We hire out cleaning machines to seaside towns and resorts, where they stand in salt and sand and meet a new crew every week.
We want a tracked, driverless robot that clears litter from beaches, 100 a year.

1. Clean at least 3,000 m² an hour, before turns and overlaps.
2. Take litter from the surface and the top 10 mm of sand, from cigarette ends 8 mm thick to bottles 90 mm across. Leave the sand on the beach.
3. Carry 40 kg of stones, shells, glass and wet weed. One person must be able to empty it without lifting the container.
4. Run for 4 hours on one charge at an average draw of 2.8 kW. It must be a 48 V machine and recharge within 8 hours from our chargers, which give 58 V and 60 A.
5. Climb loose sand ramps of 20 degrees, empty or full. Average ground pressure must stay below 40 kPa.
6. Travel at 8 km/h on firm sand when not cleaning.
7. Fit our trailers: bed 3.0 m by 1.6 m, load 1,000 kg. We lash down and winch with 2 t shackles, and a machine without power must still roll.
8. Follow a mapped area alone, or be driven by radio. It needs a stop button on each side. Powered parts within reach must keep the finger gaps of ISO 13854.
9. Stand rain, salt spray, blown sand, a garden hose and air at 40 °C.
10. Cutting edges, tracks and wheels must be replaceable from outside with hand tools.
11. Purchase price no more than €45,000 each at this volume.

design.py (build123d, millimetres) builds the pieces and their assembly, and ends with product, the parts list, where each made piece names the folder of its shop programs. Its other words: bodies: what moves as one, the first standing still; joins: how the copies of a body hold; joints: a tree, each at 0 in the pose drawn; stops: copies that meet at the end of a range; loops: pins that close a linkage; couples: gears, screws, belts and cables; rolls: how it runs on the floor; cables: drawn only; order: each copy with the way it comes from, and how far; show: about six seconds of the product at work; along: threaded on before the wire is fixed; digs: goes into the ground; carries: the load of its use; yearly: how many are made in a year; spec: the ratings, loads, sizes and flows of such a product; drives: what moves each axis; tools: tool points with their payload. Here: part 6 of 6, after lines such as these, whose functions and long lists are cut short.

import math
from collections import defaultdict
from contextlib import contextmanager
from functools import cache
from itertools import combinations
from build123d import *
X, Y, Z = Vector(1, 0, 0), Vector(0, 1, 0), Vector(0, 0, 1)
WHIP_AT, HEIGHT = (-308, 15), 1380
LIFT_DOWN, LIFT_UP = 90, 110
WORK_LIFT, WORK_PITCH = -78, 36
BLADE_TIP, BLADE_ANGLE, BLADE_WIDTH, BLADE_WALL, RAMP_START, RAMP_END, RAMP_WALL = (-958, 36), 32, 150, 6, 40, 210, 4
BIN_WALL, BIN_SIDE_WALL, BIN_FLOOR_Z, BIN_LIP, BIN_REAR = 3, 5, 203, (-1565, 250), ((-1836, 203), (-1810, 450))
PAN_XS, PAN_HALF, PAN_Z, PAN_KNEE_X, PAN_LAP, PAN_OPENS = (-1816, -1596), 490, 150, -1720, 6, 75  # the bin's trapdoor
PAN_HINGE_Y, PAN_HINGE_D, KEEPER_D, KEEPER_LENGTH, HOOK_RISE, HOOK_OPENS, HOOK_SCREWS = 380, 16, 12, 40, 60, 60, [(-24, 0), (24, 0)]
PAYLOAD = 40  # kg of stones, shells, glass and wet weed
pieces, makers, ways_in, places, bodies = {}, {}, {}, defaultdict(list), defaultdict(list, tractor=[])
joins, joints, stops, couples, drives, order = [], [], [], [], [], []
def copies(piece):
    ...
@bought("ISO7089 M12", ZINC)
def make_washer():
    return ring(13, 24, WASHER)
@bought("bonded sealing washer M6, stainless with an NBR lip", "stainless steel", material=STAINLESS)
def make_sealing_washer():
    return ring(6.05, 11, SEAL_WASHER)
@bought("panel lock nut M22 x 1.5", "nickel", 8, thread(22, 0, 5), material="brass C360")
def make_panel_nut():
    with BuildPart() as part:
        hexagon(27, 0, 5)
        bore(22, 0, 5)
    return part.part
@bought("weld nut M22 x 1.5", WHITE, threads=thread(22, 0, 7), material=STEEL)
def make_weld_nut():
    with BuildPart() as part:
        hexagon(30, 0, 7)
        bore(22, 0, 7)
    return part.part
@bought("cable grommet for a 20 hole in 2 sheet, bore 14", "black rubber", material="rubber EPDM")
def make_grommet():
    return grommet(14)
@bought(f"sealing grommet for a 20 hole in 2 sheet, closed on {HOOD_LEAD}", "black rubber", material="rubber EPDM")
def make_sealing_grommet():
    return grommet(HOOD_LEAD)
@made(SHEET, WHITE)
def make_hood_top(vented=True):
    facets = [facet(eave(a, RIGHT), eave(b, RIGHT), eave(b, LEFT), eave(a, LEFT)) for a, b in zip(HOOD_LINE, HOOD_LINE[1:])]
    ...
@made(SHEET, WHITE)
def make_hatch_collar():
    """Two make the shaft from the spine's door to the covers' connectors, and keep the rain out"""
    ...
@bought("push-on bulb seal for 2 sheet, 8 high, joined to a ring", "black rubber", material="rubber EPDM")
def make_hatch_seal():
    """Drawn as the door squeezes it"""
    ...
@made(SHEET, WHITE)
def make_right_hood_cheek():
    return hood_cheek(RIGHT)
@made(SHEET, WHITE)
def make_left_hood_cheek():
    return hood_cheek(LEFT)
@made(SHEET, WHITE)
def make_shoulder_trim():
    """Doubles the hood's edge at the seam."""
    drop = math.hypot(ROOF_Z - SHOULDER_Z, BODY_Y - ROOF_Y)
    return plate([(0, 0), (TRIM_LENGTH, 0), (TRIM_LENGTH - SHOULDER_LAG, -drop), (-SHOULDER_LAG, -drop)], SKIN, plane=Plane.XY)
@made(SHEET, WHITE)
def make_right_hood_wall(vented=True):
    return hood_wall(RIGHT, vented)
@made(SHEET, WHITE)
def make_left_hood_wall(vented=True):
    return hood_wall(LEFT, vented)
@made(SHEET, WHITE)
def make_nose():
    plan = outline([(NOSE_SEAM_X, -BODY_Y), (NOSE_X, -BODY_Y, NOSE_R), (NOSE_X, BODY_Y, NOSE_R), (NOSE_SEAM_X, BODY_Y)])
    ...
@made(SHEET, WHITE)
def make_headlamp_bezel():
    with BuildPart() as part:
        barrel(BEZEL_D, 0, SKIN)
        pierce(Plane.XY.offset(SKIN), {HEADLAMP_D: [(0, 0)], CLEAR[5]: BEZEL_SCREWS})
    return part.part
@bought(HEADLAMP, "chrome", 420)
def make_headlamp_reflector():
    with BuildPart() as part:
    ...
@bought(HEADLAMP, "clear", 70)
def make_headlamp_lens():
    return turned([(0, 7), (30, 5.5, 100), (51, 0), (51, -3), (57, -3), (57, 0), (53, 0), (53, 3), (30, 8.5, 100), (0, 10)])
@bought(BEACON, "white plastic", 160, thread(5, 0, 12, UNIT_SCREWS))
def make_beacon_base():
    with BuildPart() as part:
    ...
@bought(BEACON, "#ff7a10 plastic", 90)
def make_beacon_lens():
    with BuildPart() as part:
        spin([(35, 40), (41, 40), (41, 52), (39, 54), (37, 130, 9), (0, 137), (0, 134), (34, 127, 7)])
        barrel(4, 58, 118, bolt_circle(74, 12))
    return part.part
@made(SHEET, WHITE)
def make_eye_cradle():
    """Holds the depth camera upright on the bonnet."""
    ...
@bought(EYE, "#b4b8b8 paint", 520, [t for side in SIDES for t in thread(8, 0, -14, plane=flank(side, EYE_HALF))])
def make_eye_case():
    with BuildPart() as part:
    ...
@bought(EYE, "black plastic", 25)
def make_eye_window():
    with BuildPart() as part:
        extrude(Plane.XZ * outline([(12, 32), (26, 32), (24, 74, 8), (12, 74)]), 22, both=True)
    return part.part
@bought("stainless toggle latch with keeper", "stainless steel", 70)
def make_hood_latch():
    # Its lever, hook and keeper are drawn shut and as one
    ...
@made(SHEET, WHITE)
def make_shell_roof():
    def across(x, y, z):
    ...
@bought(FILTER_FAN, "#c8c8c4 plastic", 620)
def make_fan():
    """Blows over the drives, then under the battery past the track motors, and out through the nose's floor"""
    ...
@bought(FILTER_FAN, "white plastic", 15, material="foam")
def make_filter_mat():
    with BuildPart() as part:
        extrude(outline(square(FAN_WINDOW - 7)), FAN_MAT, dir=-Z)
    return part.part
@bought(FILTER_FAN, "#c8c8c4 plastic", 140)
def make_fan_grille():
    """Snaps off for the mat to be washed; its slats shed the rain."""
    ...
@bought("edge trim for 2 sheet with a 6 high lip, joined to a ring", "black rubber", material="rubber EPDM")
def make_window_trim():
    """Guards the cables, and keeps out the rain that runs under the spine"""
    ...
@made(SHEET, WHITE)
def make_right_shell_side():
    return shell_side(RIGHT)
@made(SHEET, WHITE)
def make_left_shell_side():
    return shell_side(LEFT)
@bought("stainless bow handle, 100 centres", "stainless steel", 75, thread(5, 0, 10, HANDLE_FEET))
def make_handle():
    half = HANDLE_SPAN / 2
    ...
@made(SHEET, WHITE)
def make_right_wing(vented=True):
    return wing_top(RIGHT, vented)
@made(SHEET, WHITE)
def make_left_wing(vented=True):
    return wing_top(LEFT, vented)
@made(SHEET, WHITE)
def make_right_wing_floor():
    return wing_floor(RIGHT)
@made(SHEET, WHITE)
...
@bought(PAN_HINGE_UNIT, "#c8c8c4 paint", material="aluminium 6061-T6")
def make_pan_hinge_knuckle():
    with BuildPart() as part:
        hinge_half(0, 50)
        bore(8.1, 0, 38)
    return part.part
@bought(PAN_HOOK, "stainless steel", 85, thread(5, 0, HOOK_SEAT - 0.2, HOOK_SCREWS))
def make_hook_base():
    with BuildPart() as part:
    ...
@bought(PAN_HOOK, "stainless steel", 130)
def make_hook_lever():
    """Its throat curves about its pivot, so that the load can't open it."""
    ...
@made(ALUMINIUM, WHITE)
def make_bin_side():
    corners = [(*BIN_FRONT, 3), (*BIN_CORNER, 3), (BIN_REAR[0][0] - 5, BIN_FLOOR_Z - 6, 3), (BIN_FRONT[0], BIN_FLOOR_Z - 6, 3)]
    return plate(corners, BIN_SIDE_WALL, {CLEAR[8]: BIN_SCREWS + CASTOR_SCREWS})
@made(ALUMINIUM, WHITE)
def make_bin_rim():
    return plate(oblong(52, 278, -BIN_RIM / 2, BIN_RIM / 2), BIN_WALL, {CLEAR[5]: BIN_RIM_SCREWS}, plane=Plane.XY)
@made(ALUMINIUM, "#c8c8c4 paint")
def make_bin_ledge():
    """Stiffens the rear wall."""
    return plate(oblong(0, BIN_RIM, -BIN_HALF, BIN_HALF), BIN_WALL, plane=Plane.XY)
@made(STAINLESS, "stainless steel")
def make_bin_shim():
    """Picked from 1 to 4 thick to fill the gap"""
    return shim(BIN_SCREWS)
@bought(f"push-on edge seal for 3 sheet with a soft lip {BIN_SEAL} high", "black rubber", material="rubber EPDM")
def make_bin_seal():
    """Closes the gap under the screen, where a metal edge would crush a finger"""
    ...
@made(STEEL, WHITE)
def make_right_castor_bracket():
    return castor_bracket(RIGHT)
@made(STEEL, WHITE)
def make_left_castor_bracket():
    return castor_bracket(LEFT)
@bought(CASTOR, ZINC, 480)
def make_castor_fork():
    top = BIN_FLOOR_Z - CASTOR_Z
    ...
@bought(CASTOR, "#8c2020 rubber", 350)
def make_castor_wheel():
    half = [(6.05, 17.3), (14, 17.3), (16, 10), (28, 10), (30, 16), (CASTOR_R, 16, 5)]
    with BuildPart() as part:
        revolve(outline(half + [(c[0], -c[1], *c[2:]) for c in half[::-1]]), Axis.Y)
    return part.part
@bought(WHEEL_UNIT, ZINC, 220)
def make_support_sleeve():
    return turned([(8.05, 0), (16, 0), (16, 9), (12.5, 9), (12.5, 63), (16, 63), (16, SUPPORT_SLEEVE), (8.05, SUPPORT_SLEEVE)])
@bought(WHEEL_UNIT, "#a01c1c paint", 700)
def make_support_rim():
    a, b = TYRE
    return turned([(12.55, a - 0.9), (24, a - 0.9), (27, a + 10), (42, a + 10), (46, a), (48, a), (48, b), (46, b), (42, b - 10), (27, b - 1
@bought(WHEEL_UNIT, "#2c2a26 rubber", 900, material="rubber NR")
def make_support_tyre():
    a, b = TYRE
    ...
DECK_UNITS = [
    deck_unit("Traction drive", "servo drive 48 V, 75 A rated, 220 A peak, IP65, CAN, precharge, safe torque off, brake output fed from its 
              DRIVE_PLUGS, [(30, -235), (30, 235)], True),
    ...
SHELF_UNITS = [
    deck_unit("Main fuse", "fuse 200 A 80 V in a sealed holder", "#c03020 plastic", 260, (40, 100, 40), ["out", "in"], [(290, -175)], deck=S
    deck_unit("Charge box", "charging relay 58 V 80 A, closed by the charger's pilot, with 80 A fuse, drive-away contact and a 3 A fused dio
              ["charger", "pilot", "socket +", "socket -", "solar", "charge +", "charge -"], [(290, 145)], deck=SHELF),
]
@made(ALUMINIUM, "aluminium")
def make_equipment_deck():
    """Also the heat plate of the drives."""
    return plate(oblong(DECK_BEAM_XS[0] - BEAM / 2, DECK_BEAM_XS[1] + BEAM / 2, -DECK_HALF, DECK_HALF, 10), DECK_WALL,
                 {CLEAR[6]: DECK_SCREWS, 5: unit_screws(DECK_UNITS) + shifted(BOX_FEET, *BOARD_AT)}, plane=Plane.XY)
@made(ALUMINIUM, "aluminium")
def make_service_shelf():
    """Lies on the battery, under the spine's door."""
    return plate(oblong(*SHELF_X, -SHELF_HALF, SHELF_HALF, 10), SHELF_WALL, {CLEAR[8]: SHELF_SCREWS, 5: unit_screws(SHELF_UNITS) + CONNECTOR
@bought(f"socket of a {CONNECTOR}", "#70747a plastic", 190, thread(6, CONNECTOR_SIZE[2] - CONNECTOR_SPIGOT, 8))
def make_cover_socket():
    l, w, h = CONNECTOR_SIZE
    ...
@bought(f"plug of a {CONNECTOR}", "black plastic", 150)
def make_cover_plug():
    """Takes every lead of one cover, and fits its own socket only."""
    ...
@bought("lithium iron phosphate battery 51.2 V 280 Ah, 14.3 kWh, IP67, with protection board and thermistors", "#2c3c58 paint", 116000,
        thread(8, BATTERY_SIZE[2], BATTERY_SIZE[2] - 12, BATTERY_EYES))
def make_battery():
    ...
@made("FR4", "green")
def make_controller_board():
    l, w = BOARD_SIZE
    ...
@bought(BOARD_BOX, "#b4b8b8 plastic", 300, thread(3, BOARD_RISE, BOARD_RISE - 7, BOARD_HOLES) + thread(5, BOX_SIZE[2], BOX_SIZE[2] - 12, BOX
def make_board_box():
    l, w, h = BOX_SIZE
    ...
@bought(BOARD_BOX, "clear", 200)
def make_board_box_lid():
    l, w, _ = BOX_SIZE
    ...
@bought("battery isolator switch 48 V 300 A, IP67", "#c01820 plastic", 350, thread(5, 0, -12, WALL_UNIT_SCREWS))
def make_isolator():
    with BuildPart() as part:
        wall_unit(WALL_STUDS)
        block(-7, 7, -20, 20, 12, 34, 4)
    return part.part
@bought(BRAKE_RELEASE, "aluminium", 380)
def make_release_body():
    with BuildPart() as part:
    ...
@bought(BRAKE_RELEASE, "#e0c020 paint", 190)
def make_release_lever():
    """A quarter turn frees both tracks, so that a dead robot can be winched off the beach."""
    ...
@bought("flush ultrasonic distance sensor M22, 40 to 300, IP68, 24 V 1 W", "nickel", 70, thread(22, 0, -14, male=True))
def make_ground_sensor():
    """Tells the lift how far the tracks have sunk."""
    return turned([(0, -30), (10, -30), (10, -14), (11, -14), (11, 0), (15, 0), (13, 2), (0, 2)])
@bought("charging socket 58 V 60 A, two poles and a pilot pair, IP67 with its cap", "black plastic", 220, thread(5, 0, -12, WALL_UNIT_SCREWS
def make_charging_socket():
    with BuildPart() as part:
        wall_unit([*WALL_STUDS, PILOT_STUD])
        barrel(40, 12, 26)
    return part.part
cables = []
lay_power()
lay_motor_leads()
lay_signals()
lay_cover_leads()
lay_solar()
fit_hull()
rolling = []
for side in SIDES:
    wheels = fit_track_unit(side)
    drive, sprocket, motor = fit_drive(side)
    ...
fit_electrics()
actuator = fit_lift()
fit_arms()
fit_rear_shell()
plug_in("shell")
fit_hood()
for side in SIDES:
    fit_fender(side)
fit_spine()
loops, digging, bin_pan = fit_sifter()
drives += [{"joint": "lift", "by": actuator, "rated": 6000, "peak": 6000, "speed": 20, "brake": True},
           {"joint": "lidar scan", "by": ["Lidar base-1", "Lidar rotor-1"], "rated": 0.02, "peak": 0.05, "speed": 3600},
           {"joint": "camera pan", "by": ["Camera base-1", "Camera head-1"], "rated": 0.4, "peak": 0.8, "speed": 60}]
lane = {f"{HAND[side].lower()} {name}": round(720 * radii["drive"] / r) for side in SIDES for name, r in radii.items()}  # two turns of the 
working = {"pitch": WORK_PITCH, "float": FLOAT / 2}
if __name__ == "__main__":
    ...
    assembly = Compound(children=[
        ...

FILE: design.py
        *copies("Gland 12"),  # Gland 12
        *copies("Gland 8"),  # Gland 8
        *copies("Isolator"),  # Isolator
        *copies("Button screw M5x20"),  # Button screw M5x20
        *copies("Release body"),  # Release body
        *copies("Release lever"),  # Release lever
        *copies("Button screw M6x16"),  # Button screw M6x16
        *copies("Ground sensor"),  # Ground sensor
        *copies("Battery pad"),  # Battery pad
        *copies("Battery"),  # Battery
        *copies("Cap screw M10x20"),  # Cap screw M10x20
        *copies("Service shelf"),  # Service shelf
        *copies("Main fuse"),  # Main fuse
        *copies("Charge box"),  # Charge box
        *copies("Button screw M5x10"),  # Button screw M5x10
        *copies("Cover socket"),  # Cover socket
        *copies("Cap screw M8x16"),  # Cap screw M8x16
        *copies("Equipment deck"),  # Equipment deck
        *copies("Traction drive"),  # Traction drive
        *copies("Bus bar"),  # Bus bar
        *copies("Contactor"),  # Contactor
        *copies("Brake chopper"),  # Brake chopper
        *copies("Control converter"),  # Control converter
        *copies("Sensor converter"),  # Sensor converter
        *copies("Lift driver"),  # Lift driver
        *copies("Screen drive"),  # Screen drive
        *copies("Safety relay"),  # Safety relay
        *copies("Computer"),  # Computer
        *copies("Button screw M5x12"),  # Button screw M5x12
        *copies("Board box"),  # Board box
        *copies("Controller board"),  # Controller board
        *copies("Cap screw M3x8"),  # Cap screw M3x8
        *copies("Board box lid"),  # Board box lid
        *copies("Cap screw M6x20"),  # Cap screw M6x20
        *copies("Body hoop"),  # Body hoop
        *copies("Seam seal"),  # Seam seal
        *copies("Button screw M8x16"),  # Button screw M8x16
        *copies("Mast plate"),  # Mast plate
        *copies("Mast foot"),  # Mast foot
        *copies("Foot lug"),  # Foot lug
        *copies("Mast upright"),  # Mast upright
        *copies("Mast head"),  # Mast head
        *copies("Lock nut M12"),  # Lock nut M12
        *copies("Actuator case"),  # Actuator case
        *copies("Actuator rod"),  # Actuator rod
        *copies("Bolt M12x60"),  # Bolt M12x60
        *copies("Cross tube"),  # Cross tube
        *copies("Slide tube"),  # Slide tube
        *copies("Head lug"),  # Head lug
        *copies("Carriage crossbar"),  # Carriage crossbar
        *copies("Tower"),  # Tower
        *copies("Weld nut M20"),  # Weld nut M20
        *copies("Carriage post"),  # Carriage post
        *copies("Slide bush"),  # Slide bush
        *copies("Wiper"),  # Wiper
        *copies("Grease nipple"),  # Grease nipple
        *copies("Lift column"),  # Lift column
        *copies("Column shim"),  # Column shim
        *copies("Column washer"),  # Column washer
        *copies("Bolt M16x40"),  # Bolt M16x40
        *copies("Lift arm"),  # Lift arm
        *copies("Stop pin"),  # Stop pin
        *copies("Hitch bush"),  # Hitch bush
        *copies("Bolt M20x40"),  # Bolt M20x40
        *copies("Shell roof"),  # Shell roof
        *copies("Clinch nut M5"),  # Clinch nut M5
        *copies("Right shell side"),  # Right shell side
        *copies("Left shell side"),  # Left shell side
        *copies("Right wing floor"),  # Right wing floor
        *copies("Wing stay"),  # Wing stay
        *copies("Wing gusset"),  # Wing gusset
        *copies("Right wing"),  # Right wing
        *copies("Weld nut"),  # Weld nut
        *copies("Left wing floor"),  # Left wing floor
        *copies("Left wing"),  # Left wing
        *copies("Strobe case"),  # Strobe case
        *copies("Strobe red lens"),  # Strobe red lens
        *copies("Strobe blue lens"),  # Strobe blue lens
        *copies("Satellite antenna"),  # Satellite antenna
        *copies("Grommet"),  # Grommet
        *copies("Handle"),  # Handle
        *copies("Right pod band"),  # Right pod band
        *copies("Pod face"),  # Pod face
        *copies("Pod sill"),  # Pod sill
        *copies("Pod tab"),  # Pod tab
        *copies("Clinch nut M6"),  # Clinch nut M6
        *copies("Stop switch"),  # Stop switch
        *copies("Stop mushroom"),  # Stop mushroom
        *copies("Pod door"),  # Pod door
        *copies("Door hinge pin"),  # Door hinge pin
        *copies("Door hinge knuckle"),  # Door hinge knuckle
        *copies("Latch body"),  # Latch body
        *copies("Latch handle"),  # Latch handle
        *copies("Latch cam"),  # Latch cam
        *copies("Button screw M5x8"),  # Button screw M5x8
        *copies("Button screw M6x10"),  # Button screw M6x10
        *copies("Rear camera"),  # Rear camera
        *copies("Charging socket"),  # Charging socket
        *copies("Left pod band"),  # Left pod band
        *copies("Key switch"),  # Key switch
        *copies("Key cap"),  # Key cap
        *copies("Fan"),  # Fan
        *copies("Filter mat"),  # Filter mat
        *copies("Fan grille"),  # Fan grille
        *copies("Window trim"),  # Window trim
        *copies("Cap screw M5x10"),  # Cap screw M5x10
        *copies("Nut M5"),  # Nut M5
        *copies("Button screw M3x10"),  # Button screw M3x10
        *copies("Nut M3"),  # Nut M3
        *copies("Display"),  # Display
        *copies("Display lid"),  # Display lid
        *copies("Lid keeper"),  # Lid keeper
        *copies("Display lid end"),  # Display lid end
        *copies("Hinge pin"),  # Hinge pin
        *copies("Hinge knuckle"),  # Hinge knuckle
        *copies("Catch base"),  # Catch base
        *copies("Catch lever"),  # Catch lever
        *copies("Cover plug"),  # Cover plug
        *copies("Button screw M6x55"),  # Button screw M6x55
        *copies("Hood top"),  # Hood top
        *copies("Nose"),  # Nose
        *copies("Right hood cheek"),  # Right hood cheek
        *copies("Right hood wall"),  # Right hood wall
        *copies("Shoulder trim"),  # Shoulder trim
        *copies("Left hood cheek"),  # Left hood cheek
        *copies("Left hood wall"),  # Left hood wall
        *copies("Eye cradle"),  # Eye cradle
        *copies("Hatch collar"),  # Hatch collar
        *copies("Hatch seal"),  # Hatch seal
        *copies("Sealing grommet"),  # Sealing grommet
        *copies("Eye case"),  # Eye case
        *copies("Eye window"),  # Eye window
        *copies("Button screw M8x12"),  # Button screw M8x12
        *copies("Headlamp reflector"),  # Headlamp reflector
        *copies("Headlamp lens"),  # Headlamp lens
        *copies("Headlamp bezel"),  # Headlamp bezel
        *copies("Lock nut M5"),  # Lock nut M5
        *copies("Beacon base"),  # Beacon base
        *copies("Beacon lens"),  # Beacon lens
        *copies("Hood latch"),  # Hood latch
        *copies("Fender"),  # Fender
        *copies("Inner skirt"),  # Inner skirt
        *copies("Outer skirt"),  # Outer skirt
        *copies("Mud flap"),  # Mud flap
        *copies("Flap clamp"),  # Flap clamp
        *copies("Spine top"),  # Spine top
        *copies("Spine spacer"),  # Spine spacer
        *copies("Right spine side"),  # Right spine side
        *copies("Left spine side"),  # Left spine side
        *copies("Spine bow"),  # Spine bow
        *copies("Pedestal band"),  # Pedestal band
        *copies("Pedestal top"),  # Pedestal top
        *copies("Lidar riser"),  # Lidar riser
        *copies("Lidar seat"),  # Lidar seat
        *copies("Lidar base"),  # Lidar base
        *copies("Lidar window"),  # Lidar window
        *copies("Lidar cap"),  # Lidar cap
        *copies("Lidar rotor"),  # Lidar rotor
        *copies("Whip antenna"),  # Whip antenna
        *copies("Reset button"),  # Reset button
        *copies("Battery gauge"),  # Battery gauge
        *copies("Breather"),  # Breather
        *copies("Sensor plate"),  # Sensor plate
        *copies("Sealing washer"),  # Sealing washer
        *copies("Cap screw M6x60"),  # Cap screw M6x60
        *copies("Radio receiver"),  # Radio receiver
        *copies("Satellite receiver"),  # Satellite receiver
        *copies("Spine door"),  # Spine door
        *copies("Camera base"),  # Camera base
        *copies("Camera head"),  # Camera head
        *copies("Camera window"),  # Camera window
        *copies("Door handle"),  # Door handle
        *copies("Sifter front"),  # Sifter front
        *copies("Sifter side"),  # Sifter side
        *copies("Side doubler"),  # Side doubler
        *copies("Cheek stop"),  # Cheek stop
        *copies("Backing bar"),  # Backing bar
        *copies("Bar gusset"),  # Bar gusset
        *copies("Front beam"),  # Front beam
        *copies("Rear beam"),  # Rear beam
        *copies("Side rail"),  # Side rail
        *copies("Pivot boss"),  # Pivot boss
        *copies("Servo rail"),  # Servo rail
        *copies("Lever boss"),  # Lever boss
        *copies("Sifter post"),  # Sifter post
        *copies("Sifter crossbar"),  # Sifter crossbar
        *copies("Link lug"),  # Link lug
        *copies("Link gusset"),  # Link gusset
        *copies("Rivet nut M8"),  # Rivet nut M8
        *copies("Hitch pad"),  # Hitch pad
        *copies("Hitch lug"),  # Hitch lug
        *copies("Blade ramp"),  # Blade ramp
        *copies("Ramp beam"),  # Ramp beam
        *copies("Blade cheek"),  # Blade cheek
        *copies("Deflector"),  # Deflector
        *copies("Blade"),  # Blade
        *copies("Button screw M8x25"),  # Button screw M8x25
        *copies("Lock nut M8"),  # Lock nut M8
        *copies("Cheek shim"),  # Cheek shim
        *copies("Screen bar"),  # Screen bar
        *copies("Screen side"),  # Screen side
        *copies("Rivet nut M5"),  # Rivet nut M5
        *copies("Screen mesh"),  # Screen mesh
        *copies("Screen comb"),  # Screen comb
        *copies("Mesh clamp"),  # Mesh clamp
        *copies("Button screw M5x16"),  # Button screw M5x16
        *copies("Rock shaft"),  # Rock shaft
        *copies("Shaker lever"),  # Shaker lever
        *copies("Pivot bush"),  # Pivot bush
        *copies("Pivot sleeve"),  # Pivot sleeve
        *copies("Front rocker"),  # Front rocker
        *copies("Rocker"),  # Rocker
        *copies("Button screw M10x50"),  # Button screw M10x50
        *copies("Cap screw M10x70"),  # Cap screw M10x70
        *copies("Cap screw M10x90"),  # Cap screw M10x90
        *copies("Sifter lid"),  # Sifter lid
        *copies("Sensor bracket"),  # Sensor bracket
        *copies("Solar panel"),  # Solar panel
        *copies("Cap screw M6x16"),  # Cap screw M6x16
        *copies("Post foot"),  # Post foot
        *copies("Bolt M8x25"),  # Bolt M8x25
        *copies("Bin sensor"),  # Bin sensor
        *copies("Servo reducer case"),  # Servo reducer case
        *copies("Servo reducer output"),  # Servo reducer output
        *copies("Servo reducer sun"),  # Servo reducer sun
        *copies("Servo stator"),  # Servo stator
        *copies("Servo rotor"),  # Servo rotor
        *copies("Servo encoder"),  # Servo encoder
        *copies("Servo plug"),  # Servo plug
        *copies("Set screw M5x5"),  # Set screw M5x5
        *copies("Servo bracket"),  # Servo bracket
        *copies("Eccentric"),  # Eccentric
        *copies("Shaker rod"),  # Shaker rod
        *copies("Rod bearing outer"),  # Rod bearing outer
        *copies("Rod bearing inner"),  # Rod bearing inner
        *copies("Bearing retainer"),  # Bearing retainer
        *copies("Circlip"),  # Circlip
        *copies("Shear pin"),  # Shear pin
        *copies("Lock nut M3"),  # Lock nut M3
        *copies("Counterweight"),  # Counterweight
        *copies("Cap screw M8x45"),  # Cap screw M8x45
        *copies("Cap screw M10x40"),  # Cap screw M10x40
        *copies("Solar regulator"),  # Solar regulator
        *copies("Crank guard"),  # Crank guard
        *copies("Guard collar"),  # Guard collar
        *copies("Guard end"),  # Guard end
        *copies("Cap screw M8x10"),  # Cap screw M8x10
        *copies("Bin tray"),  # Bin tray
        *copies("Bin side"),  # Bin side
        *copies("Bin ledge"),  # Bin ledge
        *copies("Bin pan"),  # Bin pan
        *copies("Pan end"),  # Pan end
        *copies("Pan keeper"),  # Pan keeper
        *copies("Pan hinge pin"),  # Pan hinge pin
        *copies("Pan hinge knuckle"),  # Pan hinge knuckle
        *copies("Hook base"),  # Hook base
        *copies("Hook lever"),  # Hook lever
        *copies("Bin seal"),  # Bin seal
        *copies("Right castor bracket"),  # Right castor bracket
        *copies("Castor fork"),  # Castor fork
        *copies("Castor wheel"),  # Castor wheel
        *copies("Bin rim"),  # Bin rim
        *copies("Left castor bracket"),  # Left castor bracket
        *copies("Bin shim"),  # Bin shim
        *copies("Button screw M8x20"),  # Button screw M8x20
        *copies("Support sleeve"),  # Support sleeve
        *copies("Support rim"),  # Support rim
        *copies("Support tyre"),  # Support tyre
        *copies("Bolt M16x110"),  # Bolt M16x110
        *copies("Bolt M20x50"),  # Bolt M20x50
        *copies("Lock nut M20"),  # Lock nut M20
        *copies("Link rod"),  # Link rod
        *copies("Nut M20"),  # Nut M20
        *copies("Rod end"),  # Rod end
        *copies("Link washer"),  # Link washer
        *copies("Bolt M20x70"),  # Bolt M20x70
        *copies("Bolt M20x60"),  # Bolt M20x60
    ])

product = {
    "name": "Tracked beach cleaning robot",
    "yearly": 100,

    "pieces": pieces, "bodies": bodies, "joins": joins, "joints": joints, "stops": stops, "loops": loops, "couples": couples,
    "drives": drives, "order": order,
    # 48 V main rail: battery, 200 A fuse, isolator, two contactors in series, fused bus bars; 50 mm2, 180 A lasting and 400 A peak.
    #   Track motors: a 75 A servo drive each, fed by 25 mm2; motor and brake on the orange cable, encoder on the grey one.
    #   Screen servo: 30 A drive, fed by 10 mm2; motor and encoder in one conduit, looped under the hitch.
    #   Lift actuator: 10 A driver; motor, potentiometer and limit switches on one cable through the hull's rear wall. The driver also
    #     reads the ground sensor, and keeps the arms half way up their float as the tracks sink.
    #   The brake chopper on the bus bars takes what the motors feed back when the battery is full or cut off.
    # 24 V, 12 A: control converter, fed ahead of the contactors and woken by the key switch. It supplies the safety relay with both
    #   contactor coils and both track brakes, both fans, and the controller board, which switches headlamps, beacons and strobes, reads
    #   the bin sensor and commands the four drives over one CAN line.
    # 12 V, 12 A: sensor converter, fed ahead of the contactors and enabled by the 24 V rail. It supplies the computer, whose ports
    #   power and read the lidar, three cameras, satellite receiver, radio receiver, gauge and display. Key or isolator makes both rails dead.
    #   Each converter has a 10 A fuse at the contactor's end of its lead; the holders are not drawn
    # Stop circuit: both mushroom buttons, the radio's stop contacts, the brake release's switch and the charge box's drive-away contact
    #   lie in both channels of the safety relay. It drops the contactors, the servo drives' safe torque inputs and the supply of the
    #   spring brakes, which then close. The red button on the spine resets it.
    # Charging: socket in the left pod, 58 V 60 A, through the charge box's 80 A fuse and relay; its poles are dead until the charger's
    #   pilot closes that relay. The solar charger feeds the battery through the box's diode, 54.4 V 1 A.
    # The leads of spine, hood and rear shell run through one keyed connector each; the charging socket's end at the charge box.
    # The cables are tied into looms and end in plugs; ties and plug shells are not drawn
    "cables": cables,
    "rolls": {"along": X, "wheels": rolling, "driven_by": "right drive"},
    "digs": digging,
    # With the sifter raised it stands on its tracks up to 26 degrees empty, and 16 with a full bin.
    "tools": [{"on": bin_pan, "at": (sum(PAN_XS) / 2, 0, PAN_Z + BIN_WALL), "payload_kg": PAYLOAD}],
    "carries": [{"on": [bin_pan], "newtons": 10 * PAYLOAD}],
    "show": [{"light": True, "seconds": 0.3},
             {"move": {**working, "lift": WORK_LIFT}, "seconds": 1.2},
             {"move": {**working, **lane, "screen drive": 1800, "lidar scan": 1440, "camera pan": 60}, "seconds": 3, "steady": True},
             {"move": {**working, "float": 0, "lift": LIFT_UP}, "seconds": 1.2},
             {"move": {"pan hook": HOOK_OPENS}, "seconds": 0.3},
             {"move": {"bin pan": PAN_OPENS - 25}, "seconds": 0.6}],
    "spec": {"grams": 850000, "size": [2600, 1400, HEIGHT], "volts": 48, "watts": 2800, "run_hours": 4,
             "loads": [{"on": digging[0], "newtons": 1000, "way": -X, "at": BLADE.from_local_coords((BLADE_WIDTH / 2, 0, BLADE_WALL))}]},
}
